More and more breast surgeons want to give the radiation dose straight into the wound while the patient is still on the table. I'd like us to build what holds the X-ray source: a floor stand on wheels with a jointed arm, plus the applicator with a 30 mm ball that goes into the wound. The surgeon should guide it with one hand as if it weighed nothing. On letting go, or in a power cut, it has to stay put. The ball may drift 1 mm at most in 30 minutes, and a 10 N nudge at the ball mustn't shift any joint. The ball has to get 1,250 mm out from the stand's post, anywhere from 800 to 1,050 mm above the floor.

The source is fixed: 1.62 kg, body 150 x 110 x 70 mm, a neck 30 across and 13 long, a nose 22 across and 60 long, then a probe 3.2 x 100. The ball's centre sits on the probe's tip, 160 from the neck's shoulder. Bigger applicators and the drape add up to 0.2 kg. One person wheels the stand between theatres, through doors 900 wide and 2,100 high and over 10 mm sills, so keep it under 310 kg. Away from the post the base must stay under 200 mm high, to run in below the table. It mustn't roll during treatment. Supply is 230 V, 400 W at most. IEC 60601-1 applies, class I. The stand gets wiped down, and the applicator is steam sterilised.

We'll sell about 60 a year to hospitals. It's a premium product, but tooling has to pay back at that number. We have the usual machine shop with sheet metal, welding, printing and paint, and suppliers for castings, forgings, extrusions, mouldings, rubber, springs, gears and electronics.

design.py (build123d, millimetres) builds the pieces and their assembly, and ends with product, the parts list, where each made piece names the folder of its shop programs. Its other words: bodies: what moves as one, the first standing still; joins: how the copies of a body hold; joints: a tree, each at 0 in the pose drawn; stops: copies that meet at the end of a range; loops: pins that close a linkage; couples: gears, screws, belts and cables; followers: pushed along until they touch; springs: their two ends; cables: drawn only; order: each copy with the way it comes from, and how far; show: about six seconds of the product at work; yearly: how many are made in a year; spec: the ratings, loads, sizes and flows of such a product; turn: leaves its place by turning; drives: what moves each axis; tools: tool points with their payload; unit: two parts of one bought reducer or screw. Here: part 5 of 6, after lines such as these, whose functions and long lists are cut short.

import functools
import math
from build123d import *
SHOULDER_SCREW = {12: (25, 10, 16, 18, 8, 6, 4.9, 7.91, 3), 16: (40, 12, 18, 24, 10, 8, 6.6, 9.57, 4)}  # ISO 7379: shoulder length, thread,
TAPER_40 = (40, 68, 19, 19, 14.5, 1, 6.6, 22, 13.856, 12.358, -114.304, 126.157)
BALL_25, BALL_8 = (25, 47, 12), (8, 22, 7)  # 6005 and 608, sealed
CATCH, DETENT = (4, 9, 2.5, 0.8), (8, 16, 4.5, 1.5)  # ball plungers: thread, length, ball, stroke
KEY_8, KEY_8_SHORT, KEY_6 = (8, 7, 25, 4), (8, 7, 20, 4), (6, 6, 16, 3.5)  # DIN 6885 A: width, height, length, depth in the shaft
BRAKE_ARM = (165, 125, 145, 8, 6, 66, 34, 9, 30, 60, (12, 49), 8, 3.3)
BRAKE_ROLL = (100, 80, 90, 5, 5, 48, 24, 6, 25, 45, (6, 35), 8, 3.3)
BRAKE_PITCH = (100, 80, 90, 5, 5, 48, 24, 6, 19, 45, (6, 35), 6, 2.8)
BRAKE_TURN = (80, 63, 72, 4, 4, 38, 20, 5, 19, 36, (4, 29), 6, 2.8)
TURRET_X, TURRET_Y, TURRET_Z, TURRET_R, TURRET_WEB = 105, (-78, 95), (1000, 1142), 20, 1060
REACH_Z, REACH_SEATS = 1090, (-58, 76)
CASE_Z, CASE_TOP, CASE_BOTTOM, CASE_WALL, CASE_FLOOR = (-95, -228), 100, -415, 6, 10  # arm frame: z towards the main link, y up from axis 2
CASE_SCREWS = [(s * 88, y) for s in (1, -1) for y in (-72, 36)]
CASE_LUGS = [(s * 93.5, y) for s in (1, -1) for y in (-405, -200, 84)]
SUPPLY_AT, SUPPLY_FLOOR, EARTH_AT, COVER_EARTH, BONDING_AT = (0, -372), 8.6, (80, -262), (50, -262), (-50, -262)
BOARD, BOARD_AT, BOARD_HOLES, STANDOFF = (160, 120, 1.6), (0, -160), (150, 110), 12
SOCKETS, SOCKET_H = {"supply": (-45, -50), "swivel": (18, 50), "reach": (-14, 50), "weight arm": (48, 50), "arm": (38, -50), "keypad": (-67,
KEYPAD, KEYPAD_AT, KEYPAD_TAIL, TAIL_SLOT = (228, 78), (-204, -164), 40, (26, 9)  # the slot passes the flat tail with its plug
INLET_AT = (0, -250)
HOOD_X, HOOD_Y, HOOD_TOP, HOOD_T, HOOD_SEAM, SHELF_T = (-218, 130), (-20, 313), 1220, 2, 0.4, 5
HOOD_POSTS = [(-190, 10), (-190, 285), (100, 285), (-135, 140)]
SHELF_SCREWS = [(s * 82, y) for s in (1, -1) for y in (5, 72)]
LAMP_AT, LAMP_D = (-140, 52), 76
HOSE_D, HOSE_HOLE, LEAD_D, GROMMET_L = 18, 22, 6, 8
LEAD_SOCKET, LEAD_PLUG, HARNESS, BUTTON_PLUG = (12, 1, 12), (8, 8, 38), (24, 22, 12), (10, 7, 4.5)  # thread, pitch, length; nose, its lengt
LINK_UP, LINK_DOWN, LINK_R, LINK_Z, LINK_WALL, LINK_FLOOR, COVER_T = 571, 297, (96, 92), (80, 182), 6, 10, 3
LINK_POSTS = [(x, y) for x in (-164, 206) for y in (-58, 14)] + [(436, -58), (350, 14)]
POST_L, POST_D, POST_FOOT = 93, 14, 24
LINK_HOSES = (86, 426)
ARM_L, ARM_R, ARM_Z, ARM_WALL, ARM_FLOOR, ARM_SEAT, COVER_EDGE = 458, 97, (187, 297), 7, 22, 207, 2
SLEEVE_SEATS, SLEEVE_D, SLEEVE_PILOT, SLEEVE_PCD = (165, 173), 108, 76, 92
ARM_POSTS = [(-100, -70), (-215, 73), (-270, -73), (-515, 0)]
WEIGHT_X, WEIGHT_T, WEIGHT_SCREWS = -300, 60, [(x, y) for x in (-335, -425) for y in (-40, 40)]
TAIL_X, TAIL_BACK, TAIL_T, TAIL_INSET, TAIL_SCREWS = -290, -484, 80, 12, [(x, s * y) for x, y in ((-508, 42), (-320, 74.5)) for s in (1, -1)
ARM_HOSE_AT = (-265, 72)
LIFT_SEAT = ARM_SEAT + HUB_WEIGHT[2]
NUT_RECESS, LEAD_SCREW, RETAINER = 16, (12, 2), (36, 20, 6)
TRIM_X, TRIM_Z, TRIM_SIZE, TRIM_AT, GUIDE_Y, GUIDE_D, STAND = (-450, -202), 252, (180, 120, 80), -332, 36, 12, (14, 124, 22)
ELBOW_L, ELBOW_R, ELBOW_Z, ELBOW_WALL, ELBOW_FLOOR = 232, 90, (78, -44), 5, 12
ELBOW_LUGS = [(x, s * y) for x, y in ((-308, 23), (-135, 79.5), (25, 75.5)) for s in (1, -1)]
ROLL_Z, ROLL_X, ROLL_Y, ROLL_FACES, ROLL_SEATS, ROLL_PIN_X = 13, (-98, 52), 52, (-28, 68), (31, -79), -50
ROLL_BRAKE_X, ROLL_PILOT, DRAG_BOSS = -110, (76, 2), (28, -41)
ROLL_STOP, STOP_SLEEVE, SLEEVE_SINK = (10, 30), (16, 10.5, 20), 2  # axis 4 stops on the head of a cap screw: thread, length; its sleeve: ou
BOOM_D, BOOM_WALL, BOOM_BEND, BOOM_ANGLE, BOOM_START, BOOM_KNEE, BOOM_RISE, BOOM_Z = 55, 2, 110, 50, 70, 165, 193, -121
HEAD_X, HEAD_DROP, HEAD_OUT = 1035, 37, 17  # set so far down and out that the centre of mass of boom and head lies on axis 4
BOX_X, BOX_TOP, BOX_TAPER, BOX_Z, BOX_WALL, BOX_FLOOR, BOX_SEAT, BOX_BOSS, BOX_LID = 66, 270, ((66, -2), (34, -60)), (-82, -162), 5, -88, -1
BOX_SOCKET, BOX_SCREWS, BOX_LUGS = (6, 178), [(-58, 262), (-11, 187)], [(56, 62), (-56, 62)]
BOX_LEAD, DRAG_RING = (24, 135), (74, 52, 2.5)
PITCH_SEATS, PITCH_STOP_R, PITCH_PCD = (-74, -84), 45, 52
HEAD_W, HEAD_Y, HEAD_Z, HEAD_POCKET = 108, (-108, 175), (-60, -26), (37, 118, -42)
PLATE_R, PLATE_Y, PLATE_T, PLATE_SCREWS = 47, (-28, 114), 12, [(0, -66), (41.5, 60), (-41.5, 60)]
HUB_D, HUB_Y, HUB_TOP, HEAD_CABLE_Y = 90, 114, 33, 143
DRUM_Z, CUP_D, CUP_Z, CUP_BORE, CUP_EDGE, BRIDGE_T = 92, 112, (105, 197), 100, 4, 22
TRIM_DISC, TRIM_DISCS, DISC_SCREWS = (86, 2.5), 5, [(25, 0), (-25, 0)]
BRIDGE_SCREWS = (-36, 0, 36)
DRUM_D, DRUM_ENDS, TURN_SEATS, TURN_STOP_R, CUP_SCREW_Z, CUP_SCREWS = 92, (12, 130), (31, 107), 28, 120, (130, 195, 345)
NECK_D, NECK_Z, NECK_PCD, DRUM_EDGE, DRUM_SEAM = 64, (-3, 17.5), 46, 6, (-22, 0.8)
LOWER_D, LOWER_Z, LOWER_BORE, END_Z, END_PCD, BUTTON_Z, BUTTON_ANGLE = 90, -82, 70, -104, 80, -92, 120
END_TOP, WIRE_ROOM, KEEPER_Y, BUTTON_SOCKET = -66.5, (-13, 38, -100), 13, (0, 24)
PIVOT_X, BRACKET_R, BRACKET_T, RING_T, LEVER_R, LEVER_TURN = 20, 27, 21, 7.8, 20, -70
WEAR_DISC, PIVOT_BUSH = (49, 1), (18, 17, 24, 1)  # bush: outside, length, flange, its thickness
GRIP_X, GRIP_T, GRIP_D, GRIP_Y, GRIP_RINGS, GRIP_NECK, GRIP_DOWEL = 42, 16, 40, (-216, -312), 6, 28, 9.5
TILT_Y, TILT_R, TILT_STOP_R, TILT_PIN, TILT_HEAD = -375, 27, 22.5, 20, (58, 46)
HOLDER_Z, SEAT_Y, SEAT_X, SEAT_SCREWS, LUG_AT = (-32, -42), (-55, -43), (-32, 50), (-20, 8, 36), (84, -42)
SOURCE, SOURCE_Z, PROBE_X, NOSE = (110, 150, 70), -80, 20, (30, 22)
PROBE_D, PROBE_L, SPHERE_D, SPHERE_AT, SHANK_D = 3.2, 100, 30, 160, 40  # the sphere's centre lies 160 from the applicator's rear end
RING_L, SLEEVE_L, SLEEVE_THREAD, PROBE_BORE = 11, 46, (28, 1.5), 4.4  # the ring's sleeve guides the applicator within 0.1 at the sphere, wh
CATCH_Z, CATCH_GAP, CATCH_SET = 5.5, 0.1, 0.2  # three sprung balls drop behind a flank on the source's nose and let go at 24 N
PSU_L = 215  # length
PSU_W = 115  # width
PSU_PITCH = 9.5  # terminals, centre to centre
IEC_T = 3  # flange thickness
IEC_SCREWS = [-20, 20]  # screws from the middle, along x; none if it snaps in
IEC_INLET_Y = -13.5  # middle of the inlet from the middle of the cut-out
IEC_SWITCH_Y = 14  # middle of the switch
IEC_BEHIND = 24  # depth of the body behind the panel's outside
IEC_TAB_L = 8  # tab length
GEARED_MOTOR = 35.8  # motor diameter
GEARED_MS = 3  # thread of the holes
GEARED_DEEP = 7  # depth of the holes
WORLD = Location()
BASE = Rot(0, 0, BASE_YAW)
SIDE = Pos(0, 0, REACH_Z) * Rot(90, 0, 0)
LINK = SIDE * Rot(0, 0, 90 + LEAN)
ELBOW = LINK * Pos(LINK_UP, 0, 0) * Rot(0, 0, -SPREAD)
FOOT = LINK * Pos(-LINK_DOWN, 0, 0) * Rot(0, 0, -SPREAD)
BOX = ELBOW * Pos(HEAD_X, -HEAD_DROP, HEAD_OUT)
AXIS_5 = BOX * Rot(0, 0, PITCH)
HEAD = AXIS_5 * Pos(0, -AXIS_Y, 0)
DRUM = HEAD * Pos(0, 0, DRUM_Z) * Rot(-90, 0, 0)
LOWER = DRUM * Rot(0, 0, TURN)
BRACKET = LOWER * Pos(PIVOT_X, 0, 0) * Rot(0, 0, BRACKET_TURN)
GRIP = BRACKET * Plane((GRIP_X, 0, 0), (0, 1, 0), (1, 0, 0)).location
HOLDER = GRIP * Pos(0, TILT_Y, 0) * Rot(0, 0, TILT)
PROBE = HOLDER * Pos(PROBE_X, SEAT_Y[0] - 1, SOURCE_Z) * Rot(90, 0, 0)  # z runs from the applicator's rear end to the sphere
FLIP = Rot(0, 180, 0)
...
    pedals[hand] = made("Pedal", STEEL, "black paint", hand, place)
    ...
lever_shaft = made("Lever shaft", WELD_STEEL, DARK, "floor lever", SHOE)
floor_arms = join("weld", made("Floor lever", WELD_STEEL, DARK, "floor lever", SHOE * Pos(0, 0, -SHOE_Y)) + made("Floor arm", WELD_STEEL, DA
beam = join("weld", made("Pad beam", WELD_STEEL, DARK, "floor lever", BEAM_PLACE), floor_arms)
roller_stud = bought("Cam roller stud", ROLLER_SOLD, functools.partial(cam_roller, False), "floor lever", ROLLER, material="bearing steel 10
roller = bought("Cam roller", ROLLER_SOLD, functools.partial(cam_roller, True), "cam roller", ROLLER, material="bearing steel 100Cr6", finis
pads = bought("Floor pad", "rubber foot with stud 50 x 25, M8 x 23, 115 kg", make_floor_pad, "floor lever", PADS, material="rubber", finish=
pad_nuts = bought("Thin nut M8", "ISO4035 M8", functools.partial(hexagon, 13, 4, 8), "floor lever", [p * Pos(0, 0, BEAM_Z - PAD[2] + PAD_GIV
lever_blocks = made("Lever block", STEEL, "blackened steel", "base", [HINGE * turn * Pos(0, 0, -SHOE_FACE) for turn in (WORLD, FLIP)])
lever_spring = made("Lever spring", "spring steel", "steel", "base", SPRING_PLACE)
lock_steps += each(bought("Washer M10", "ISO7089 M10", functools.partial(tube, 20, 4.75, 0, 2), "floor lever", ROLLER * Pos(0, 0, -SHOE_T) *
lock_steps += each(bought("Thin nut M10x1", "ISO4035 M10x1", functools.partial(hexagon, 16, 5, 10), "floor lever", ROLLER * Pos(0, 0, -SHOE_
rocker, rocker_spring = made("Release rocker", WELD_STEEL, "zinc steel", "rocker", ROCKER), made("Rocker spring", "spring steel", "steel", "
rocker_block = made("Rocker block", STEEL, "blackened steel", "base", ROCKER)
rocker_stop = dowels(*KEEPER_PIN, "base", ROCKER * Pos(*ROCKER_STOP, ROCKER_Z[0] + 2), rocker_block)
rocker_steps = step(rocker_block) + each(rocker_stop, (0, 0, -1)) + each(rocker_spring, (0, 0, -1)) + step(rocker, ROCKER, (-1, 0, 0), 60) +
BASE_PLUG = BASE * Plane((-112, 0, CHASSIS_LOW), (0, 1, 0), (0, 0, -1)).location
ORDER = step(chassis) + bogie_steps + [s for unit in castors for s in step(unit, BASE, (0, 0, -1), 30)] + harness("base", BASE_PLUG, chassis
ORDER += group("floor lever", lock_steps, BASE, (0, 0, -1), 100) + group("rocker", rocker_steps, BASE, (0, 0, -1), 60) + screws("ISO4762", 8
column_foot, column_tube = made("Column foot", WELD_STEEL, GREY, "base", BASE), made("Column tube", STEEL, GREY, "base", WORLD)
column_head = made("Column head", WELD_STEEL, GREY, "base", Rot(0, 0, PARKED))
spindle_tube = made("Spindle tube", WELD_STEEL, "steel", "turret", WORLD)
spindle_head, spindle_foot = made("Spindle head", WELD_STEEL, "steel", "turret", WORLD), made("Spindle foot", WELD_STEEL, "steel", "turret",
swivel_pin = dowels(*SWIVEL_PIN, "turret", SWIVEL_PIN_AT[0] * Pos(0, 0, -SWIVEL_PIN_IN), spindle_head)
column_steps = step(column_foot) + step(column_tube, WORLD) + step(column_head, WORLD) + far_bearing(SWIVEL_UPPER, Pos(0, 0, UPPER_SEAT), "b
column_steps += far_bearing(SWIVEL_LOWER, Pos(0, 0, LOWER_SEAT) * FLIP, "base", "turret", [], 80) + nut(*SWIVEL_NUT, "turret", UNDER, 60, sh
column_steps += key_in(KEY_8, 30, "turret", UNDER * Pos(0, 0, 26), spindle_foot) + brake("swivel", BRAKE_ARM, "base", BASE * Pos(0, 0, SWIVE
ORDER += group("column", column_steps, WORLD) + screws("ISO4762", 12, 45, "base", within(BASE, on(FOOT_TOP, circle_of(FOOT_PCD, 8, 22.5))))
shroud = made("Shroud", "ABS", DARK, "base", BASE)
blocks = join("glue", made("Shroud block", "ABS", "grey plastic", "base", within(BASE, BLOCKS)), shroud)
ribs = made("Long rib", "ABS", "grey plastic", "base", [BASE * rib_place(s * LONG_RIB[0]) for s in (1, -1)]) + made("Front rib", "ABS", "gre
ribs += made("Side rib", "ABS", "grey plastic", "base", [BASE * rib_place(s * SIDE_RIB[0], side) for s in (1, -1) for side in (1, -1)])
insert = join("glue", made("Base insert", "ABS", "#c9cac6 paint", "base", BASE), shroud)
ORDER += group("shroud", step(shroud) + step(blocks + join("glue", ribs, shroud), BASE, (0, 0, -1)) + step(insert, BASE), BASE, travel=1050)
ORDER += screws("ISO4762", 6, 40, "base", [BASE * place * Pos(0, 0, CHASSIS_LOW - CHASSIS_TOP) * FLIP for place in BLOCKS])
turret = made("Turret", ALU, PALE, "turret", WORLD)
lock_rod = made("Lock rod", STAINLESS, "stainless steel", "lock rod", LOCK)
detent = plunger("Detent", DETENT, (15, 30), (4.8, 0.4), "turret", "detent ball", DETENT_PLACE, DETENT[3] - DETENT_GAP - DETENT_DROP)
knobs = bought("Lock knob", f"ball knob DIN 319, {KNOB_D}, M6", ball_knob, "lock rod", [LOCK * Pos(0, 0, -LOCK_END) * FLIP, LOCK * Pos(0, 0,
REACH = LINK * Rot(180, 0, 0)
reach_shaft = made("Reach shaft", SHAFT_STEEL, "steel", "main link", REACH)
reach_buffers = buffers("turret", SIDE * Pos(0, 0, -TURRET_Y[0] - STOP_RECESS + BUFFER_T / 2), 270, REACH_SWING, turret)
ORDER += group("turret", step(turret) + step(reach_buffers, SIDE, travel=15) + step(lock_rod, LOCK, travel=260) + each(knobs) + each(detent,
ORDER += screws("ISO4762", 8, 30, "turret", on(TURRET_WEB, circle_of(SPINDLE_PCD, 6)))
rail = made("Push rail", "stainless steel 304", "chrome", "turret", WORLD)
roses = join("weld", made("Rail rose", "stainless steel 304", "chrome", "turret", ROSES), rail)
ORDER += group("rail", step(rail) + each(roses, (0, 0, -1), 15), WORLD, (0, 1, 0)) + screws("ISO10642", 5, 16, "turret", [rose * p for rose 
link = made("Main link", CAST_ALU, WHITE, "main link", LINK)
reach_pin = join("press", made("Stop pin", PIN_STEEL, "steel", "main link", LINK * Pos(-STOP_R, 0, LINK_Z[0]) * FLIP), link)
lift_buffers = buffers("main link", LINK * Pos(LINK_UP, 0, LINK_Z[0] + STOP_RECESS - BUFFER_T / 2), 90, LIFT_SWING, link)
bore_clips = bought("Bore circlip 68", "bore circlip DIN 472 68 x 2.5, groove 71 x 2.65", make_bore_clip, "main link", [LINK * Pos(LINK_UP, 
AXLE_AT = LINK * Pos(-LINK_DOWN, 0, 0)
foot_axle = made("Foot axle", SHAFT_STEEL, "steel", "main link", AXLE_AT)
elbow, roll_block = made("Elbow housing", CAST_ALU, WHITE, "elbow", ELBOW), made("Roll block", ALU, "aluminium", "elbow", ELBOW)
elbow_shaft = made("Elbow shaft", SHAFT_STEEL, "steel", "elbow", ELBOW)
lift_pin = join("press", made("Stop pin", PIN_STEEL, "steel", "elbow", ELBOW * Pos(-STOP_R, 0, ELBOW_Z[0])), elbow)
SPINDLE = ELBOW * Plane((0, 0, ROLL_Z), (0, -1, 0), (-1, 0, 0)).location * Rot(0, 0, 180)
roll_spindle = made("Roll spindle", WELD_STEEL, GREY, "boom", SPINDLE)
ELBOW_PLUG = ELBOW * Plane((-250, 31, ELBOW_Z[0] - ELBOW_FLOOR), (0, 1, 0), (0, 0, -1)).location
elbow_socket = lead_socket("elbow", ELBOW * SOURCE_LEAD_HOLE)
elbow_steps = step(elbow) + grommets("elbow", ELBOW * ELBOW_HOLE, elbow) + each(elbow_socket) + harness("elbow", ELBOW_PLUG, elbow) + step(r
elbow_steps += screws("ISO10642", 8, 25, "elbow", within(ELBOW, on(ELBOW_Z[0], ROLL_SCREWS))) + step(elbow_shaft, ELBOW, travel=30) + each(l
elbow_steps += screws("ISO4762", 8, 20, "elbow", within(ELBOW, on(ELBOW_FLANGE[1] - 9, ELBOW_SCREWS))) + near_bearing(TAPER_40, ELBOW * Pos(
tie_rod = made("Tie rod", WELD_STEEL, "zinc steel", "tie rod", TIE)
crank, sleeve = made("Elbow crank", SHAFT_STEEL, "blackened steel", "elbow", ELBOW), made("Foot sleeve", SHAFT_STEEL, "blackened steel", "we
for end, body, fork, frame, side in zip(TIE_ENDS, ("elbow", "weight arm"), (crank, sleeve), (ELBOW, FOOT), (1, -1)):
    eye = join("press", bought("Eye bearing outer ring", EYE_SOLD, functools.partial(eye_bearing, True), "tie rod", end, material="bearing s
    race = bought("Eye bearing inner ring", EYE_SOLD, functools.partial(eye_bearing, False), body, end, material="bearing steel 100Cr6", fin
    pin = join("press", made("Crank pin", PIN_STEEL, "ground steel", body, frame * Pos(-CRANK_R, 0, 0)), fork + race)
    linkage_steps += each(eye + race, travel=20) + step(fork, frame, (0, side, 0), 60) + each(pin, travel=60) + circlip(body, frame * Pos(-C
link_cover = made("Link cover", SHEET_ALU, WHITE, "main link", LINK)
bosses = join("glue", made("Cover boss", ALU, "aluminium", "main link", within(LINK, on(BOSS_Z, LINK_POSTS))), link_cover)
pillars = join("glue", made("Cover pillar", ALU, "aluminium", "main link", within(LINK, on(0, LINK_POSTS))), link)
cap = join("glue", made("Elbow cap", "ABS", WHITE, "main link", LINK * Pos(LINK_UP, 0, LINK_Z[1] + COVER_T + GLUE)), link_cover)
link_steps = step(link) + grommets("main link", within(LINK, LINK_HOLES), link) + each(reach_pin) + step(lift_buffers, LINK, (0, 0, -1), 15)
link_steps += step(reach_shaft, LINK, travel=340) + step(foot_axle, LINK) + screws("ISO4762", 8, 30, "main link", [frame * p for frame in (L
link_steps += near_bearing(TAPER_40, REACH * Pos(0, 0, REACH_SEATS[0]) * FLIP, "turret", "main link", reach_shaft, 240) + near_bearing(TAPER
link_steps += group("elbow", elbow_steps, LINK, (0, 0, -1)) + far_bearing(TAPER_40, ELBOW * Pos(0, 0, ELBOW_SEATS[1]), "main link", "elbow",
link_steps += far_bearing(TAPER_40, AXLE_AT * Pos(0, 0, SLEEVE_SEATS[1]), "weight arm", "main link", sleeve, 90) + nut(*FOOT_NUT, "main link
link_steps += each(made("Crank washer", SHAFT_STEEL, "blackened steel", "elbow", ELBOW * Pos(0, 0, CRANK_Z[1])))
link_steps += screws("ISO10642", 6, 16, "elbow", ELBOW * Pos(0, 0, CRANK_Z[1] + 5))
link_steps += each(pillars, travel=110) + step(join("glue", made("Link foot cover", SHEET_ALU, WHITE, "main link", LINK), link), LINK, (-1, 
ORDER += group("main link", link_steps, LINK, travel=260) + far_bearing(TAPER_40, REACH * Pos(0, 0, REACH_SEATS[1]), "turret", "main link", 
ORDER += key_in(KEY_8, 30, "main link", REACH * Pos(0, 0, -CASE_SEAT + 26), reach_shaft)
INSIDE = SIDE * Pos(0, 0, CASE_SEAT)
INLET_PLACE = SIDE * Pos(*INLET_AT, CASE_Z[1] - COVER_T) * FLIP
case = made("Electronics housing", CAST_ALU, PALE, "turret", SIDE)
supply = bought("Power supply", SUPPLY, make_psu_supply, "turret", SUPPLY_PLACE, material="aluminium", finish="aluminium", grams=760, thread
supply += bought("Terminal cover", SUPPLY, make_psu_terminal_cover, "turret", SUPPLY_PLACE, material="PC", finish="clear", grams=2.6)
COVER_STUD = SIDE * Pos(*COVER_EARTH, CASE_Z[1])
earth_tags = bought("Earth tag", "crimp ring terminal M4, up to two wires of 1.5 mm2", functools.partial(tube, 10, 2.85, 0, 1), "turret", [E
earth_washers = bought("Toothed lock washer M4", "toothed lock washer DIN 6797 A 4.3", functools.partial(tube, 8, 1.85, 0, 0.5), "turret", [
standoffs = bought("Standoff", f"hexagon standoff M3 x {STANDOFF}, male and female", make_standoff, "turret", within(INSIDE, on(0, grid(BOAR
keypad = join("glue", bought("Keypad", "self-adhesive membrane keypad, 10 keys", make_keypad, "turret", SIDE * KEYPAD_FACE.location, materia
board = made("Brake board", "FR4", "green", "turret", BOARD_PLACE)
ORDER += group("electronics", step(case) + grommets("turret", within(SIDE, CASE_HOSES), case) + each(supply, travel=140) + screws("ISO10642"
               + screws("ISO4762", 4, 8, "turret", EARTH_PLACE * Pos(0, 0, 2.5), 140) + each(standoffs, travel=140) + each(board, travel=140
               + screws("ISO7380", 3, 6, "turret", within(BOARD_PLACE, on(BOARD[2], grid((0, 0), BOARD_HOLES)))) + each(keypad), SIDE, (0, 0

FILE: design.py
ORDER += screws("ISO4762", 8, 20, "turret", within(INSIDE, on(0, CASE_SCREWS, -1)))
ORDER += brake("reach", BRAKE_ARM, "turret", INSIDE * Rot(180, 0, 0), "main link", REACH * Pos(0, 0, -CASE_SEAT), reach_shaft, longer=5)
INLET = "IEC appliance inlet with two-pole switch and two fuses T4A, C14, 10 A, screwed"
BONDING = SIDE * Pos(*BONDING_AT, CASE_Z[1])
bonding_steps = each(bought("Bonding stud", "equipotential bonding pin DIN 42801, M6 x 14", make_bonding_stud, "turret", BONDING * Pos(0, 0, -COVER_T) * FLIP, material="brass C360", finish="nickel", threads=[thread(True, 6, 0, -14)]))
bonding_steps += each(bought("Toothed lock washer M6", "toothed lock washer DIN 6797 A 6.4", functools.partial(tube, 11, 2.3, 0, 0.7), "turret", BONDING, material="spring steel", finish="zinc steel"))
bonding_steps += each(bought("Bonding tag", "crimp ring terminal M6, for a wire of 2.5 mm2", functools.partial(tube, 14, 3.8, 0, 1), "turret", BONDING * Pos(0, 0, 0.7), material="copper", finish="tin"))
bonding_steps += each(bought("Nut M6", "ISO4032 M6", functools.partial(hexagon, 10, 5.2, 6), "turret", BONDING * Pos(0, 0, 1.7)))
inlet = bought("Mains inlet", INLET, make_iec_inlet, "turret", INLET_PLACE, material="PA6", finish="black plastic", grams=28) + bought("Mains rocker", INLET, make_iec_rocker, "mains switch", INLET_PLACE, material="PC", finish="red plastic", grams=1.5)
case_cover = made("Electronics cover", SHEET_ALU, PALE, "turret", SIDE)
earth_stud = bought("Earth stud", "STUD M4x15", make_earth_stud, "turret", COVER_STUD * Pos(0, 0, -COVER_T))
earth_nuts = bought("Nut M4", "ISO4032 M4", functools.partial(hexagon, 7, 3.2, 4), "turret", [COVER_STUD * Pos(0, 0, 1.5 + 3.2 * k) for k in range(2)])
earth_steps = each(join("press", earth_stud, case_cover), (0, 0, -1)) + each(earth_washers[1:]) + each(earth_tags[2:]) + each(earth_nuts[:1]) + each(earth_nuts[1:])
ORDER += group("electronics cover", step(case_cover) + earth_steps + each(inlet) + screws("ISO10642", 3, 8, "turret", within(INLET_PLACE, on(IEC_T + 0.2, [(x, 0) for x in IEC_SCREWS]))) + bonding_steps, SIDE, (0, 0, -1), 40)
ORDER += screws("ISO7380", 4, 12, "turret", within(SIDE, on(CASE_Z[1] - COVER_T, CASE_LUGS, -1)))
ORDER += each(join("press", bought("Mains plug", "hospital mains cord 3 x 1 mm2 with moulded locking IEC connector C13", make_mains_plug, "turret", INLET_PLACE, material="PVC", finish="light grey plastic", grams=30), inlet[:1]))  # locks on the earth pin
ORDER += step(made("Hood floor", SHEET_ALU, WHITE, "turret", WORLD), WORLD, travel=70) + screws("ISO4762", 5, 14, "turret", on(TURRET_Z[1] + SHELF_T, SHELF_SCREWS))
hood = made("Hood", SHEET_ALU, WHITE, "turret", WORLD)
hood_posts = join("glue", made("Hood post", ALU, "aluminium", "turret", on(TURRET_Z[1] + SHELF_T, HOOD_POSTS)), hood)
lamp = join("glue", bought("Dome lamp", "flat dome signal lamp 24 V 1 W, 76, self-adhesive", make_dome_lamp, "turret", Pos(*LAMP_AT, HOOD_TOP), material="PC", finish="light grey plastic", grams=30), hood)
ORDER += group("hood", step(hood) + each(hood_posts, (0, 0, -1), 80) + each(lamp), WORLD, travel=90) + screws("ISO10642", 5, 16, "turret", on(TURRET_Z[1], HOOD_POSTS, -1))

# Weight arm
STANDS = [FOOT * Plane((x, 0, TRIM_Z), (0, 0, -1), (s, 0, 0)).location for x, s in zip(TRIM_X, (1, -1))]
TRIM = FOOT * Plane((TRIM_AT - TRIM_SIZE[0] / 2, 0, TRIM_Z), (0, 0, -1), (1, 0, 0)).location
MOTOR = STANDS[1] * Pos(0, 0, -STAND[0])
SCREW_END = STANDS[0] * Pos(0, 0, -STAND[0]) * FLIP
ARM_PLUG_AT = FOOT * Pos(-126, 60, ARM_Z[0] + ARM_FLOOR)
GEAR_MOTOR, TRIM_SCREW = "planetary gear motor 36 mm with Hall encoder, 24 V, 300 rpm, 0.6 N m", f"lead screw Tr{LEAD_SCREW[0]}x{LEAD_SCREW[1]} with journal 8, M8 end and D-bore hub, and flanged nut"
weight_arm = made("Weight arm", "cast iron", WHITE, "weight arm", FOOT)
trim_weight, stands = made("Trim weight", STEEL, "zinc steel", "trim weight", TRIM), made("Guide stand", ALU, "aluminium", "weight arm", STANDS)
bushes = join("press", bought("Guide bush", "sintered bush 12 x 16 x 20", functools.partial(tube, 16, 1.98, -20, 0), "trim weight", within(TRIM, on(TRIM_SIZE[0], GUIDES) + on(0, GUIDES, -1)), material="sintered bronze", finish="bronze"), trim_weight)
guides = join("press", bought("Guide bar", f"hardened and ground shaft {GUIDE_D} h6 x {GUIDE_L}", functools.partial(rod, GUIDE_D, GUIDE_L), "weight arm", within(STANDS[0], on(-9.5, GUIDES)), material="hardened shaft steel", finish="ground steel"), stands)
gearbox = bought("Trim gearbox", GEAR_MOTOR, make_geared_gearbox, "weight arm", MOTOR, material="zinc steel", finish="steel", grams=152, threads=[thread(False, GEARED_MS, (x, y, 0), (x, y, -GEARED_DEEP)) for x, y in MOTOR_SCREWS])
motor = bought("Trim motor", GEAR_MOTOR, make_geared_motor, "weight arm", MOTOR, material="zinc steel", finish="grey zinc steel", grams=230)
motor_shaft = bought("Trim motor shaft", GEAR_MOTOR, make_geared_shaft, "trim screw", MOTOR, material=SHAFT_STEEL, finish="steel", grams=11)
lead_screw = bought("Trim screw", TRIM_SCREW, make_lead_screw, "trim screw", MOTOR, material=SHAFT_STEEL, finish="steel", grams=230, threads=[thread(True, 8, SCREW_BACK - 1, SCREW_BACK + 11)])
trim_nut = bought("Trim nut", TRIM_SCREW, make_trim_nut, "trim weight", TRIM * Pos(0, 0, TRIM_SIZE[0] - NUT_RECESS), material="phosphor bronze", finish="bronze", grams=90)
thrust_steps = step(stands[:1]) + step(rings(BALL_8, SCREW_END * Pos(0, 0, -BALL_8[2]), "weight arm", "trim screw"), SCREW_END, travel=20) + each(made("Bearing retainer", ALU, "aluminium", "weight arm", SCREW_END))
thrust_steps += screws("ISO4762", 3, 16, "weight arm", within(STANDS[0], on(-4, MOTOR_SCREWS)))
trim_steps = step(trim_weight) + each(bushes) + each(trim_nut) + screws("ISO4762", 4, 12, "trim weight", within(TRIM, on(TRIM_SIZE[0] - NUT_RECESS + 5, NUT_SCREWS))) + each(guides, travel=220) + group("thrust stand", thrust_steps, STANDS[0], (0, 0, -1), 20)
trim_steps += each(lead_screw, (0, 0, -1), 320) + each(bought("Locking nut M8", "ISO7040 M8", functools.partial(locking_nut, 8), "trim screw", SCREW_END))
trim_steps += group("trim drive", step(gearbox + motor + motor_shaft) + step(stands[1:], MOTOR, travel=30) + screws("ISO4762", 3, 16, "weight arm", within(STANDS[1], on(-4, MOTOR_SCREWS))), MOTOR, (0, 0, -1), 40)
arm_steps = step(weight_arm) + grommets("weight arm", FOOT * ARM_HOLE, weight_arm) + harness("weight arm", ARM_PLUG_AT, weight_arm) + step(made("Counterweight", STEEL, WHITE, "weight arm", FOOT), FOOT, (0, 0, -1), 20) + screws("ISO4762", 10, 30, "weight arm", within(FOOT, on(ARM_Z[0] + ARM_FLOOR - 11, WEIGHT_SCREWS)))
arm_steps += step(made("Tail weight", STEEL, DARK, "weight arm", FOOT), FOOT, travel=100) + screws("ISO10642", 8, 100, "weight arm", within(FOOT, on(TAIL_TOP, TAIL_SCREWS)))
arm_steps += group("trim", trim_steps, FOOT, travel=110) + screws("ISO4762", 6, 80, "weight arm", within(FOOT, on(TRIM_Z + STAND[2], [(x, y) for x in STAND_X for y in STAND_SCREWS])))
ORDER += group("weight arm", arm_steps, FOOT, travel=80) + screws("ISO4762", 8, 25, "weight arm", within(FOOT, on(ARM_SEAT - 9, circle_of(SLEEVE_PCD, 6))))
ORDER += each(made("Hub weight", STEEL, "zinc steel", "weight arm", FOOT), travel=100)
ORDER += brake("lift", BRAKE_ARM, "weight arm", FOOT * Pos(0, 0, LIFT_SEAT) * Rot(0, 0, -90), "main link", AXLE_AT * Pos(0, 0, LIFT_SEAT), foot_axle, longer=10)
arm_cover = made("Weight arm cover", SHEET_ALU, WHITE, "weight arm", FOOT)
arm_posts = join("glue", made("Cover post", ALU, "aluminium", "weight arm", within(FOOT, on(ARM_Z[1] - POST_L, ARM_POSTS))), arm_cover)
ORDER += group("weight arm cover", step(arm_cover) + step(arm_posts, FOOT, (0, 0, -1), 20), FOOT, travel=110) + screws("ISO10642", 5, 30, "weight arm", within(FOOT, on(ARM_Z[0], ARM_POSTS, -1)), 95)
ORDER += [{"group": "link cover", "steps": step(link_cover) + step(bosses, LINK, (0, 0, -1), 20) + step(cap, LINK, travel=20)}, {"put": ["@link cover"], "path": [way(LINK, 0, 0, 1), way(LINK, 180, 0, 0), way(LINK, 0, 0, 150)]}]
ORDER += screws("ISO10642", 8, 100, "main link", within(LINK, on(LINK_Z[0], LINK_POSTS, -1)))

# Boom and axis 4
boom = join("weld", made("Boom", WELD_STEEL, GREY, "boom", ELBOW), roll_spindle)
ORDER += group("boom", step(boom) + step(roll_spindle, SPINDLE, travel=40) + near_bearing(TAPER_40, SPINDLE * Pos(0, 0, -ROLL_SEATS[0]) * FLIP, "elbow", "boom", roll_spindle, 210), ELBOW, (1, 0, 0), 250)
# The stop is screwed in through the block's window, with threadlocker, so that no press bears on the bearings; its tip stays clear of the wires' bore.
ROLL_STOP_AT = SPINDLE * facing((0, ROLL_STOP_SEAT, -ROLL_PIN_X), (0, 1, 0))
stop_sleeve = bought("Stop sleeve", "steel spacer sleeve {} x {} x {}".format(*STOP_SLEEVE), make_stop_sleeve, "boom", ROLL_STOP_AT, material=SHAFT_STEEL, finish="zinc steel", grams=18)
stop_steps = each(stop_sleeve) + screws("ISO4762", *ROLL_STOP, "boom", ROLL_STOP_AT * Pos(0, 0, STOP_SLEEVE[2]))
roll_stop = stop_steps[-1]["put"]
ORDER += far_bearing(TAPER_40, SPINDLE * Pos(0, 0, -ROLL_SEATS[1]), "elbow", "boom", roll_block, 70) + nut(*ROLL_NUT, "boom", SPINDLE, 50) + key_in(KEY_8_SHORT, 25, "boom", SPINDLE * Pos(0, 0, -ROLL_BRAKE_X + 19), roll_spindle)
ORDER += stop_steps + each(made("Roll brake ring", ALU, "aluminium", "elbow", ELBOW * ROLL_BRAKE), travel=50) + brake("roll", BRAKE_ROLL, "elbow", ELBOW * ROLL_BRAKE, "boom", SPINDLE * Pos(0, 0, -ROLL_BRAKE_X), roll_spindle)
# The drag, 2 N m, keeps the freed boom still whichever way the source is turned.
ORDER += drag("elbow", ELBOW * Pos(0, 0, DRAG_BOSS[1]) * FLIP, ROLL_Z - DRAG_BOSS[1] - TAPER_40[0] / 2)
ORDER += step(made("Elbow cover", SHEET_ALU, WHITE, "elbow", ELBOW), ELBOW, (0, 0, -1), 20) + screws("ISO7380", 4, 12, "elbow", within(ELBOW, on(ELBOW_Z[1] - COVER_T, ELBOW_LUGS, -1)))

# Head: axis 6 in the drum, axis 5 in the box
INWARD = AXIS_5 * FLIP
BOX_PLUG = BOX * Plane((45, 165, BOX_FLOOR), (0, -1, 0), (0, 0, -1)).location
box, head_arm, pitch_shaft = made("Head box", ALU, WHITE, "boom", BOX), made("Head arm", ALU, WHITE, "head", HEAD), made("Pitch shaft", SHAFT_STEEL, "steel", "head", INWARD)
upper_drum, turn_shaft = made("Upper drum", ALU, WHITE, "head", DRUM), made("Turn shaft", STAINLESS, "chrome", "drum", LOWER)
pitch_pin = dowels(6, 22, "head", AXIS_5 * Pos(0, PITCH_STOP_R, HEAD_Z[0] - 8), head_arm)
turn_pin = dowels(4, 14, "drum", LOWER * Pos(TURN_STOP_R, 0, NECK_Z[1] - 8.5), turn_shaft)
shaft_steps = step(turn_shaft) + each(turn_pin) + screws("ISO4026", 4, 6, "drum", within(LOWER, NECK_PLUG)) + near_bearing(BALL_25, DRUM * Pos(0, 0, TURN_SEATS[0]) * FLIP, "head", "drum", turn_shaft, 150)
drum_steps = step(upper_drum) + group("turn shaft", shaft_steps, DRUM, (0, 0, -1), 160) + far_bearing(BALL_25, DRUM * Pos(0, 0, TURN_SEATS[1]), "head", "drum", upper_drum, 60) + nut(*TURN_NUT, "drum", LOWER, shielded=False)
drum_steps += key_in(KEY_6, 19, "drum", LOWER * Pos(0, 0, DRUM_ENDS[1] + 16), turn_shaft) + brake("turn", BRAKE_TURN, "head", DRUM * Pos(0, 0, DRUM_ENDS[1]) * Rot(0, 0, 180), "drum", LOWER * Pos(0, 0, DRUM_ENDS[1]), turn_shaft)
drum_steps += drag("head", DRUM * PLUG_AT[0], (DRUM_D - BALL_25[0]) / 2) + screws("ISO4026", 4, 6, "head", within(DRUM, DRUM_PLUG))  # 1.2 N m of drag
drum_steps += step(made("Lower drum", ALU, WHITE, "drum", LOWER), DRUM, (0, 0, -1), 20) + screws("ISO4762", 5, 20, "drum", within(LOWER, on(NECK_Z[0] - 9, NECK_SCREWS, -1)))
drum_end = made("Drum end", ALU, WHITE, "drum", LOWER)
BUTTON = "push button M10, momentary, ball head, two separate contacts, 24 V 2 A, a potted twin lead for each"
buttons = [bought("Release button", BUTTON, make_button_body, "drum", LOWER * place, material=STAINLESS, finish="stainless steel", grams=9, threads=[thread(True, 10, 0, -16)])
           + bought("Release button head", BUTTON, make_button_head, f"button {k}", LOWER * place, material="PA6", finish="black plastic", grams=4) for k, place in enumerate(BUTTONS, 1)]
PIVOT = LOWER * Pos(PIVOT_X, 0, END_Z)
bracket_pin = dowels(6, 16, "drum", LOWER * Pos(*BRACKET_PIN, END_Z - 5), drum_end)
wear_disc = join("glue", made("Wear disc", "stainless steel 304", "stainless steel", "drum", PIVOT), drum_end)
end_steps = step(drum_end) + each(bracket_pin, (0, 0, -1)) + each(wear_disc, (0, 0, -1)) + each(bought("Locking nut M12", "ISO7040 M12", functools.partial(locking_nut, 12), "drum", LOWER * Pos(PIVOT_X, 0, NUT_SEAT)))

end_steps += each(bought("Wide washer M4", "large washer ISO7093 M4, 12 x 1, zinc steel", functools.partial(tube, 12, 3.85, 0, 1), "drum", within(LOWER, on(END_TOP, NUT_KEEPERS)), material="zinc steel", finish="zinc steel")) + screws("ISO4762", 4, 8, "drum", within(LOWER, on(END_TOP + 1, NUT_KEEPERS)))
# Each button is screwed in with its leads hanging free, and then plugged in on the open drum end.
BUTTON_PLUGS = [LOWER * Pos(BUTTON_SOCKET[0], s * BUTTON_SOCKET[1], END_TOP) * Rot(0, 0, 180) for s in (1, -1)]
end_steps += [s for unit, place in zip(buttons, BUTTON_PLUGS) for s in each(unit) + button_plug(place, drum_end)]
drum_steps += group("drum end", end_steps, DRUM, (0, 0, -1), 25) + screws("ISO4762", 4, 25, "drum", within(LOWER, on(END_Z + 5, END_SCREWS, -1)))
head_steps = step(head_arm) + each(pitch_pin, (0, 0, -1)) + step(pitch_shaft, HEAD, travel=130) + screws("ISO4762", 6, 20, "head", within(INWARD, on(PITCH_SHAFT[0], PITCH_SCREWS, -1)))
head_steps += near_bearing(BALL_25, INWARD * Pos(0, 0, -PITCH_SEATS[0]) * FLIP, "boom", "head", pitch_shaft, 80) + screws("ISO4026", 4, 6, "head", within(HEAD, ARM_PLUG))
head_steps += group("head plate", step(made("Head plate", ALU, WHITE, "head", HEAD)) + each(made("Pitch weight", STEEL, WHITE, "head", HEAD * Pos(0, HUB_Y, 0))) + screws("ISO4762", 6, 25, "head", within(HEAD, on(HEAD_Z[1], HUB_SCREWS, -1)))
                    + screws("ISO4026", 4, 6, "head", within(HEAD * Pos(0, HUB_Y, 0), HUB_PLUG)) + screws("ISO4762", 5, 14, "head", within(HEAD, PLATE_KNOB)), HEAD, travel=30)
head_steps += screws("ISO4762", 4, 30, "head", within(HEAD, on(HEAD_Z[0] + 11, PLATE_SCREWS, -1))) + step(made("Head bridge", ALU, WHITE, "head", DRUM), DRUM, travel=100)
head_steps += screws("ISO4762", 8, 25, "head", within(DRUM, on(HEAD_Y[1] + BRIDGE_T - 9, [(x, BRIDGE_Y) for x in BRIDGE_SCREWS])))
head_steps += group("drum", drum_steps, DRUM, (0, 0, -1), 100) + screws("ISO10642", 5, 12, "head", within(DRUM, radial(CUP_D / 2, CUP_SCREW_Z, CUP_SCREWS)))
discs = made("Trim disc", STEEL, "zinc steel", "head", [DRUM * Pos(0, 0, CUP_Z[1] - k * TRIM_DISC[1]) for k in range(1, TRIM_DISCS + 1)])
lid_steps = step(made("Head lid", STEEL, WHITE, "head", DRUM)) + [s for disc in discs for s in each([disc], (0, 0, -1))] + screws("ISO7380", 4, 18, "head", within(DRUM, on(CUP_Z[1] - TRIM_DISCS * TRIM_DISC[1], DISC_SCREWS, -1)))
head_steps += group("head lid", lid_steps, DRUM, travel=20) + screws("ISO4026", 3, 6, "head", [DRUM * place * Pos(0, 0, -0.05) for place in LID_GRIPS])
# The felt ring's drag, about 2 N m, keeps the freed head still whichever way the source is turned.
drag_ring = join("glue", bought("Drag ring", f"self-adhesive felt ring {DRAG_RING[1]} x {DRAG_RING[0]} x 3", functools.partial(tube, DRAG_RING[0], (DRAG_RING[0] - DRAG_RING[1]) / 2, 0, DRAG_RING[2]), "boom", BOX * Pos(0, 0, BOX_BOSS[1]), material="felt", finish="grey felt", grams=2), box)
ORDER += group("head box", step(box) + each(drag_ring) + harness("boom", BOX_PLUG, box), BOX, (1, 0, 0), 90)
ORDER += each(dowels(8, 70, "boom", BOX * Pos(BOOM_PIN_X, BOOM_Y, BOX_Z[1] + 3), box), (0, 0, -1), 80) + screws("ISO4026", 8, 12, "boom", within(BOX, on(BOOM_Z - BOOM_D / 2 - 12, [(x, BOOM_Y) for x in BOOM_CLAMPS], -1)))
head_cover_screws = screws("ISO4762", 4, 80, "boom", within(BOX, on(BOX_Z[0] - 4, BOX_SCREWS)))
ORDER += head_cover_screws + group("head", head_steps, BOX, travel=100) + far_bearing(BALL_25, INWARD * Pos(0, 0, -PITCH_SEATS[1]), "boom", "head", box, 80) + nut(*PITCH_NUT, "head", INWARD, shielded=False)
ORDER += key_in(KEY_6, 19, "head", INWARD * Pos(0, 0, -BOX_SEAT + 17), pitch_shaft)
ORDER += brake("pitch", BRAKE_PITCH, "boom", BOX * Pos(0, 0, BOX_SEAT) * Rot(180, 0, 0), "head", INWARD * Pos(0, 0, -BOX_SEAT), pitch_shaft)
box_cover = made("Head box cover", SHEET_ALU, WHITE, "boom", BOX)
BOX_SOCKET_AT = BOX * on(BOX_Z[1] - BOX_LID, [BOX_LEAD], -1)[0]
box_socket = lead_socket("boom", BOX_SOCKET_AT)
ORDER += group("head box cover", step(box_cover) + each(box_socket), BOX, (0, 0, -1), 20) + screws("ISO7380", 4, 12, "boom", within(BOX, on(BOX_Z[1] - BOX_LID, BOX_LUGS, -1)))

# Bracket, grip, holder, source and applicator
LEVER = BRACKET * Pos(-LEVER_R, 0, END_Z - WEAR_DISC[1] - LEVER_STUD) * Rot(0, 0, LEVER_TURN) * Rot(180, 0, 0)
bracket = made("Bracket block", ALU, WHITE, "bracket", BRACKET)
pivot = shoulder_screws(16, "drum", BRACKET * Pos(0, 0, BRACKET_LOW + SHOULDER_SCREW[16][4]) * FLIP)
pivot_bush = join("press", bought("Pivot bush", "flanged composite bush 16 x 18 x 17, steel and PTFE", make_pivot_bush, "bracket", BRACKET * Pos(0, 0, BUSH_SEAT - PIVOT_BUSH[3]), material="steel with PTFE lining", finish="tin", grams=9), bracket)
lever = bought("Clamp lever", f"adjustable clamping lever M6 x {LEVER_STUD} with brass tip, lever 45 mm", make_clamp_lever, "clamp lever", LEVER, material="zinc", finish="black paint", grams=40, threads=[thread(True, 6, 0, -LEVER_STUD)])
ORDER += group("bracket", step(bracket) + each(pivot_bush, (0, 0, -1)), DRUM, (0, 0, -1), 20) + each(pivot, travel=65) + each(lever)
grip_plate, holder_arm = made("Grip plate", ALU, WHITE, "bracket", GRIP), made("Holder arm", ALU, WHITE, "bracket", GRIP)
GRIP_PLACE = GRIP * Plane((0, GRIP_Y[1], 0), (1, 0, 0), (0, 1, 0)).location
grip = made("Grip", ALU, "chrome", "bracket", GRIP_PLACE)
grip_pins = dowels(4, 12, "bracket", within(GRIP_PLACE, on(-6, [(GRIP_DOWEL, 0)]) + on(GRIP_L + 6, [(GRIP_DOWEL, 0)], -1)), grip)
tilt_stop = dowels(4, 12, "bracket", GRIP * Pos(0, TILT_Y + TILT_STOP_R, -FACE_Z - 5), holder_arm)
grip_steps = step(grip) + each(grip_pins, (0, 0, -1)) + step(grip_plate, GRIP, (0, 1, 0), 20) + step(holder_arm, GRIP, (0, -1, 0), 20) + screws("ISO4762", 6, 130, "bracket", within(GRIP, along_grip(BRACKET_TOP - GRIP_SINK, 1))) + each(tilt_stop, (0, 0, -1))
grip_steps += each(bought("Knurled screw", "flat knurled screw DIN 653 M4 x 10", make_knurled_screw, "bracket", within(GRIP, GRIP_KNOB), material=STAINLESS, finish="stainless steel", threads=[thread(True, 4, 0, -10)]))
holder, source_seat = made("Holder", ALU, WHITE, "holder", HOLDER), made("Source seat", ALU, "#1e1f22 anodised", "holder", HOLDER)
washers = made("Friction washer", "acetal (POM)", "white plastic", "holder", within(HOLDER, on(TILT_SEAT, [(0, 0)]) + on(FACE_Z, [(0, 0)])))
holder_steps = step(holder) + step(source_seat, HOLDER, (0, 0, -1), 20) + screws("ISO10642", 4, 20, "holder", within(HOLDER, on(HOLDER_Z[0], [(x, sum(SEAT_Y) / 2) for x in SEAT_SCREWS])))
holder_steps += step(join("glue", made("Source pad", "rubber", "black rubber", "holder", HOLDER), holder), HOLDER, (0, 0, -1), 20)
tilt_spring = bought("Tilt spring", "disc spring 40 x 20.4 x 1, free height 2.3, pressed to 1.4, 1000 N", functools.partial(disc_spring, 40, 20.4, 1, DISC_H), "holder", HOLDER * Pos(0, 0, FACE_Z + 6), material="spring steel", finish="blackened steel", grams=7)
tilt_pin = made("Tilt pin", STAINLESS, "chrome", "holder", HOLDER)  # tightened on its shoulder, with threadlocker
grip_steps += group("tilt pin", step(tilt_pin) + each(tilt_spring, (0, 0, -1), 60) + each(made("Pressure ring", ALU, WHITE, "holder", HOLDER), (0, 0, -1), 60) + each(washers[1:], (0, 0, -1), 60), HOLDER, travel=50)
grip_steps += each(washers[:1], (0, 0, -1)) + group("holder", holder_steps, HOLDER, (0, 0, -1), 40)

PIECES["Tilt pin"]["threads"], PIECES["Holder"]["threads"] = [thread(True, 12, TILT_SEAT - 9, TILT_SEAT - 24)], [thread(False, 12, TILT_SEAT - 5, HOLDER_Z[1])]
ORDER += group("grip", grip_steps, GRIP, travel=20) + screws("ISO10642", 5, 25, "bracket", within(GRIP, on(FACE_Z, BRACKET_SCREWS)))
source = bought("X-ray source", "miniature X-ray source 50 kV, sealed unit with probe 3.2 x 100 and applicator interlock", make_source, "holder", PROBE, material="aluminium", finish="nickel", grams=1620)
thumbs = bought("Thumb screw", "knurled thumb screw M5 x 30", make_thumb_screw, "holder", [HOLDER * place * Pos(0, 0, 30 + NOSE[0] / 2 - SEAT_R) for place in THUMB_AT], material=STAINLESS, finish="stainless steel", grams=14, threads=[thread(True, 5, 0, -30)])
shank = made("Applicator shank", "PPSU", "#9a5a14 plastic", "applicator", PROBE)
sphere = join("weld", made("Applicator sphere", "PPSU", "#9a5a14 plastic", "applicator", PROBE), shank)
applicator_ring = join("glue", made("Applicator ring", "stainless steel 316", "chrome", "applicator", PROBE), shank)  # the thread is filled with an epoxy that bears steam
PIECES["Applicator ring"]["threads"] = [thread(True, SLEEVE_THREAD[0], RING_L + 2.65, SLEEVE_END, SLEEVE_THREAD[1])]
PIECES["Applicator shank"]["threads"] = [thread(False, SLEEVE_THREAD[0], RING_L, SLEEVE_END + 3, SLEEVE_THREAD[1])]
CATCHES = [PROBE * place * Pos(0, 0, (NOSE[1] - SHANK_D) / 2 - 1 + CATCH_GAP) * FLIP for place in CATCH_AT]
catches = [plunger("Catch", CATCH, (4, 9), (0.7, 0.06), "applicator", f"catch {k}", place, CATCH_SET) for k, place in enumerate(CATCHES, 1)]
SOURCE_PLUG = PROBE * on(SOURCE_STAND - SOURCE[1], [(SOURCE_LEAD_X, 0)], -1)[0]
ELBOW_LEAD_PLUG, BOX_LEAD_PLUG = ELBOW * SOURCE_LEAD_HOLE * Pos(0, 0, 2), BOX_SOCKET_AT * Pos(0, 0, 2)
ORDER += step(source, PROBE, (0, 0, -1), 180) + each(thumbs) + group("applicator", step(shank) + each(sphere) + each(applicator_ring, (0, 0, -1), 50), PROBE, travel=170) + [s for unit in catches for s in each(unit, (0, 0, -1), 15)]
ORDER += lead_plug("elbow", ELBOW_LEAD_PLUG, elbow_socket) + lead_plug("boom", BOX_LEAD_PLUG, box_socket) + lead_plug("holder", SOURCE_PLUG, source)


# ---- Cables ----
def laid(body, frame, corners, radius):
    """Points and directions of a cable that runs straight from corner to corner and rounds each."""
    corners = [Vector(c) for c in corners]
    ways = [(b - a).normalized() for a, b in zip(corners, corners[1:])]
    points = [(corners[0], ways[0])]
    for corner, before, after in zip(corners[1:], ways, ways[1:]):
        back = radius * math.tan(math.radians(before.get_angle(after)) / 2)
        points += [(corner - before * back, before), (corner + after * back, after)]
    return [[body, at(frame, *point), way(frame, *along)] for point, along in points + [(corners[-1], ways[-1])]]


def mouth(body, place, z, sense):
    """Where a cable leaves (1) or enters (-1) a hole."""
    return [[body, at(place, 0, 0, z), way(place, 0, 0, sense)]]


def hanging(start, bodies, spots, end):
    """A free loop from start through the spots to end."""
    line = [Vector(p) for p in (start[-1][1], *spots, end[0][1])]
    return start + [[body, list(spot), way(WORLD, *((spot - a).normalized() + (b - spot).normalized()).normalized())] for body, a, spot, b in zip(bodies, line, line[1:], line[2:])] + end


def cable(d, finish, through):
    return {"d": d, "finish": finish, "through": through}


def from_socket(name, rise, corners, d):
    """From a plug on the board up into the housing and on, in the housing's frame."""
    x, y, top = -SOCKETS[name][0], BOARD_AT[1] + SOCKETS[name][1], CASE_SEAT - STANDOFF - BOARD[2] - SOCKET_H
    return laid("turret", SIDE, [(x, y, top), (x, y, rise), *corners], 3.1 * d)


def to_terminal(start, k, d=2.2):
    """The last stretch to the supply's terminal k: L, N, earth, three minus, three plus."""
    x, y, z = SUPPLY_AT[0] - PSU_W / 2 + 3 + (k + 0.5) * PSU_PITCH, SUPPLY_AT[1] + PSU_L / 2, CASE_Z[0] - SUPPLY_FLOOR - 20.5
    return laid("turret", SIDE, [*start, (x, y + 14, z - 22), (x, y + 14, z), (x, y - 6, z)], 3.1 * d)


def inlet_tab(x, y, rise=16):
    z = CASE_Z[1] - COVER_T + IEC_BEHIND + IEC_TAB_L
    return [(INLET_AT[0] + x, INLET_AT[1] + y, z), (INLET_AT[0] + x, INLET_AT[1] + y, z + rise)]


def harness_end(frame, place, side, run, across=0, size=HARNESS):
    """The back of a harness socket (-1) or plug (1), and a point so far behind it, in a frame's coordinates."""
    x = size[0] / 2 if side > 0 else -size[0]
    return [tuple(at(frame.inverse() * place, x + side * k, across, size[2] / 2)) for k in (0, run)]


def through_boom(start, y, z, spread, d):
    """From the elbow housing through the roll spindle and the boom, past the boom's pin."""
    _, knee, shoulder, _ = BOOM_PATH
    inside = laid("elbow", ELBOW, [*start, (-225, y, ROLL_Z + z), (-180, y, ROLL_Z + z)], 3.1 * d)
    return inside + laid("boom", ELBOW, [(-120, y, ROLL_Z + z), (knee[0], y, ROLL_Z + z), (shoulder[0], BOOM_RISE + spread, BOOM_OUT + z), (HEAD_X + BOX_SOCKET[0] - 20, BOOM_RISE + spread, BOOM_OUT + z)], BOOM_BEND)


WIRE, BEND, BLACK, PALE_CABLE = 3.5, 11, "black rubber", "#c9cbc8 rubber"
LOWER_HOSE, UPPER_HOSE, ARM_HOSE = SIDE * CASE_HOSES[1], SIDE * CASE_HOSES[0], FOOT * ARM_HOLE
EARTH_END = (*EARTH_AT, CASE_SEAT - 1)
BOARD_FEED = [[(-SOCKETS["supply"][0] + s * 2.54, BOARD_AT[1] + SOCKETS["supply"][1], z) for z in (CASE_SEAT - STANDOFF - BOARD[2] - SOCKET_H, -160)] for s in (1, -1)]
# Rails
#   230 V, 1.7 A: cord, inlet with two fuses and two-pole switch, supply; earth to the housing's own screw, and from there to the supply, the cover's stud and the bonding pin.
#   24 V, 14.6 A from the supply, 9.7 A at most: two wires of 2.5 mm2 to J1. Every branch that leaves the board has a fuse of its own.
#   24 V for the brakes, 9.1 A: through relay K1, whose coil current runs through the first contact of a release button. Letting go cuts all six coils, whatever the controller does.
#   The controller opens the brakes only while the button's second contact is closed too, and reads back the relay and the switches before each release.
#   5 V, 40 mA: the board's regulator, for the controller, the keypad, the buttons' second contacts and the trim motor's encoder.
# Loads; every brake closes when its current stops, so the mains switch or a released button stops all axes
#   swivel brake 2.1 A: F2, Q1, J2, through the hood, the turret and the hollow spindle to its plug under the chassis.
#   reach brake 2.1 A: F3, Q2, J3, inside the electronics housing.
#   lift brake 2.1 A: F4, Q3, and trim motor 0.5 A: F8, bridge U3, with its encoder; all J4, through the upper hose to the plug in the weight arm.
#   roll brake 1 A: F5, Q4, pitch brake 1 A: F6, Q5, turn brake 0.8 A: F7, Q6, and both release buttons: all J5, through the lower hose, the main link and the elbow hose
#   to the plug in the elbow housing, through the roll spindle and the boom to the plug in the head box, then through the hollow pitch and turn shafts; each button has a twin lead for each contact, and a plug on the drum end.
#   keypad: J6. lamp 0.04 A: F1, Q7, J7. The source's low-voltage lead comes from its console, plugs in at the elbow housing, shares the boom, and plugs in again at the head box.
# The wires run on through the three hoses, and are drawn only up to their mouths
CABLES = [
    cable(7, PALE_CABLE, hanging(mouth("turret", INLET_PLACE * Pos(0, IEC_INLET_Y, 0), IEC_T + 42, 1), ["turret"] + 6 * ["base"], [(-15, 320, 770), (-85, 280, 540), (-150, 130, 320), (-200, -20, 196), (-238, -170, 180), (-260, -262, 165), (-285, -312, 105), (-322, -345, 35)], [["base", [-400, -400, 3.5], [-0.8, -0.6, 0]]])),
    *[cable(2.2, finish, laid("turret", SIDE, inlet_tab(7 * s, IEC_INLET_Y - 2, 9) + inlet_tab(4 * s, IEC_SWITCH_Y - 3.5, 9)[::-1], 7)) for s, finish in ((-1, "brown plastic"), (1, "blue plastic"))],
    *[cable(2.2, finish, to_terminal(inlet_tab(4 * s, IEC_SWITCH_Y + 3.5), k)) for s, k, finish in ((-1, 0, "brown plastic"), (1, 1, "blue plastic"))],
    cable(2.2, "yellow-green plastic", laid("turret", SIDE, [*inlet_tab(0, IEC_INLET_Y + 2), (EARTH_AT[0], EARTH_AT[1] - 5, -160), (EARTH_AT[0], EARTH_AT[1] - 5, EARTH_END[2])], 7)),
    cable(2.2, "yellow-green plastic", to_terminal([(EARTH_AT[0], EARTH_AT[1] + 5, EARTH_END[2]), (EARTH_AT[0], EARTH_AT[1] + 5, -152)], 2)),
    cable(2.2, "yellow-green plastic", laid("turret", SIDE, [(COVER_EARTH[0] + 5, COVER_EARTH[1], CASE_Z[1] + 1.5), (COVER_EARTH[0] + 5, COVER_EARTH[1], -205), (55, -330, -205), (EARTH_AT[0] + 5, -330, -180), (EARTH_AT[0] + 5, EARTH_AT[1], -150), (EARTH_AT[0] + 5, EARTH_AT[1], EARTH_END[2] - 1)], 7)),
    cable(2.2, "yellow-green plastic", laid("turret", SIDE, [(BONDING_AT[0] - 7, BONDING_AT[1], CASE_Z[1] + 1.7), (BONDING_AT[0] - 7, BONDING_AT[1], -214), (BONDING_AT[0] - 7, -345, -214), (EARTH_AT[0] - 5, -345, -190),
                                                             (EARTH_AT[0] - 5, EARTH_AT[1] - 4, -142), (EARTH_AT[0] - 5, EARTH_AT[1], EARTH_END[2] - 1)], 7)),
    *[cable(3, finish, to_terminal(start, k, 3)) for start, k, finish in zip(BOARD_FEED, (7, 4), ("red plastic", "black plastic"))],
    cable(WIRE, BLACK, from_socket("reach", -150, [(-SOCKETS["reach"][0], -85, -150), (-SOCKETS["reach"][0], -85, -125), (*polar(BRAKE_ARM[1] / 2, 283), -125)], WIRE)),
    cable(1, "grey plastic", from_socket("keypad", KEYPAD_AT[1], [(TURRET_X - 3, KEYPAD_AT[0] + KEYPAD_TAIL, KEYPAD_AT[1])], 3)),
    cable(3, BLACK, from_socket("lamp", -204, [(CASE_WAY[0], CASE_WAY[1] + 2.5, -204), (CASE_WAY[0], CASE_WAY[1] + 2.5, -60), (LAMP_AT[0], 90, -LAMP_AT[1]), (LAMP_AT[0], HOOD_TOP - REACH_Z - 8, -LAMP_AT[1])], 3)),
    cable(WIRE, BLACK, from_socket("swivel", -198, [(CASE_WAY[0], CASE_WAY[1] - 2.5, -198), (CASE_WAY[0], CASE_WAY[1] - 2.5, -70), (-38, CASE_WAY[1] - 2.5, -17), (-36, -21, -19), (0, -26, 0), (0, -880, 0)], WIRE)
          + laid("base", BASE, [(0, 0, 66), (0, 0, 46), (-88, 0, 46), (-88, -12, 84), (-88, -58, 84), *harness_end(BASE, BASE_PLUG, -1, 34)[::-1]], BEND)),
    cable(WIRE, BLACK, laid("base", BASE, [*harness_end(BASE, BASE_PLUG, 1, 19), (*polar(BRAKE_ARM[1] / 2, 150), 84)], BEND)),
    # To the weight arm
    cable(5, BLACK, from_socket("weight arm", -180, [(-48, -152, -180), (-62, -135, -140), (-75, -112, -135), at(CASE_HOSES[0], z=-8)], 5)),
    cable(HOSE_D, BLACK, hanging(mouth("turret", UPPER_HOSE, -8, 1), 3 * ["turret"] + 4 * ["weight arm"], [(-112, 135, 978), (-170, 80, 962), (-208, 10, 895), (-228, -45, 795), (-185, -78, 738), (-128, -88, 780), (-102, -102, 868)], mouth("weight arm", ARM_HOSE, 30, -1) + mouth("weight arm", ARM_HOSE, -8, -1))),
    cable(5, BLACK, laid("weight arm", FOOT, [at(ARM_HOLE, z=-8), (*ARM_HOSE_AT, 250), (-240, 84.5, 250), (-195, 84.5, 250), *harness_end(FOOT, ARM_PLUG_AT, -1, 20)[::-1]], 15.5)),
    cable(WIRE, BLACK, laid("weight arm", FOOT, [*harness_end(FOOT, ARM_PLUG_AT, 1, 16, 4), (*polar(BRAKE_ARM[1] / 2, 145), LIFT_SEAT + 21)], BEND)),
    *[cable(2, finish, laid("weight arm", FOOT, [*harness_end(FOOT, ARM_PLUG_AT, 1, 22, -4 + 2.2 * s), (-92, 45 + 2.2 * s, TRIM_Z - 4 * s), (-92, 0.45 * GEARED_MOTOR - abs(s) / 2, TRIM_Z - 4 * s)], 7)) for s, finish in ((1, "red plastic"), (-1, "black plastic"), (0, "grey plastic"))],
    # To the elbow and the head
    cable(6, BLACK, from_socket("arm", -182, [(-62, -245, -182), (-62, -240, -135), at(CASE_HOSES[1], z=-8)], 6)),
    cable(HOSE_D, BLACK, hanging(mouth("turret", LOWER_HOSE, -8, 1), 4 * ["turret"] + 3 * ["main link"], [(-112, 135, 850), (-168, 74, 790), (-126, -12, 792), (-84, -95, 930), (-108, -116, 992), (-143, -110, 1042), (-130, -107, 1086)], mouth("main link", LINK * LINK_HOLES[0], -8, -1))),
    cable(6, BLACK, laid("main link", LINK, [at(LINK_HOLES[0], z=-8), (LINK_HOSES[0], 50, 107), (LINK_HOSES[1], 50, 107), at(LINK_HOLES[1], z=-8)], 19)),
    cable(HOSE_D, BLACK, hanging(mouth("main link", LINK * LINK_HOLES[1], -8, 1), 3 * ["main link"] + 5 * ["elbow"], [(-350, -107, 1345), (-410, -112, 1316), (-480, -130, 1338), (-555, -160, 1383), (-640, -188, 1402), (-712, -160, 1368), (-708, -90, 1334), (-665, -42, 1376)], mouth("elbow", ELBOW * ELBOW_HOLE, 4, -1) + mouth("elbow", ELBOW * ELBOW_HOLE, -8, -1))),
    cable(6, BLACK, laid("elbow", ELBOW, [at(ELBOW_HOLE, z=-8), at(ELBOW_HOLE, z=-30), *harness_end(ELBOW, ELBOW_PLUG, -1, 23)[::-1]], 19)),
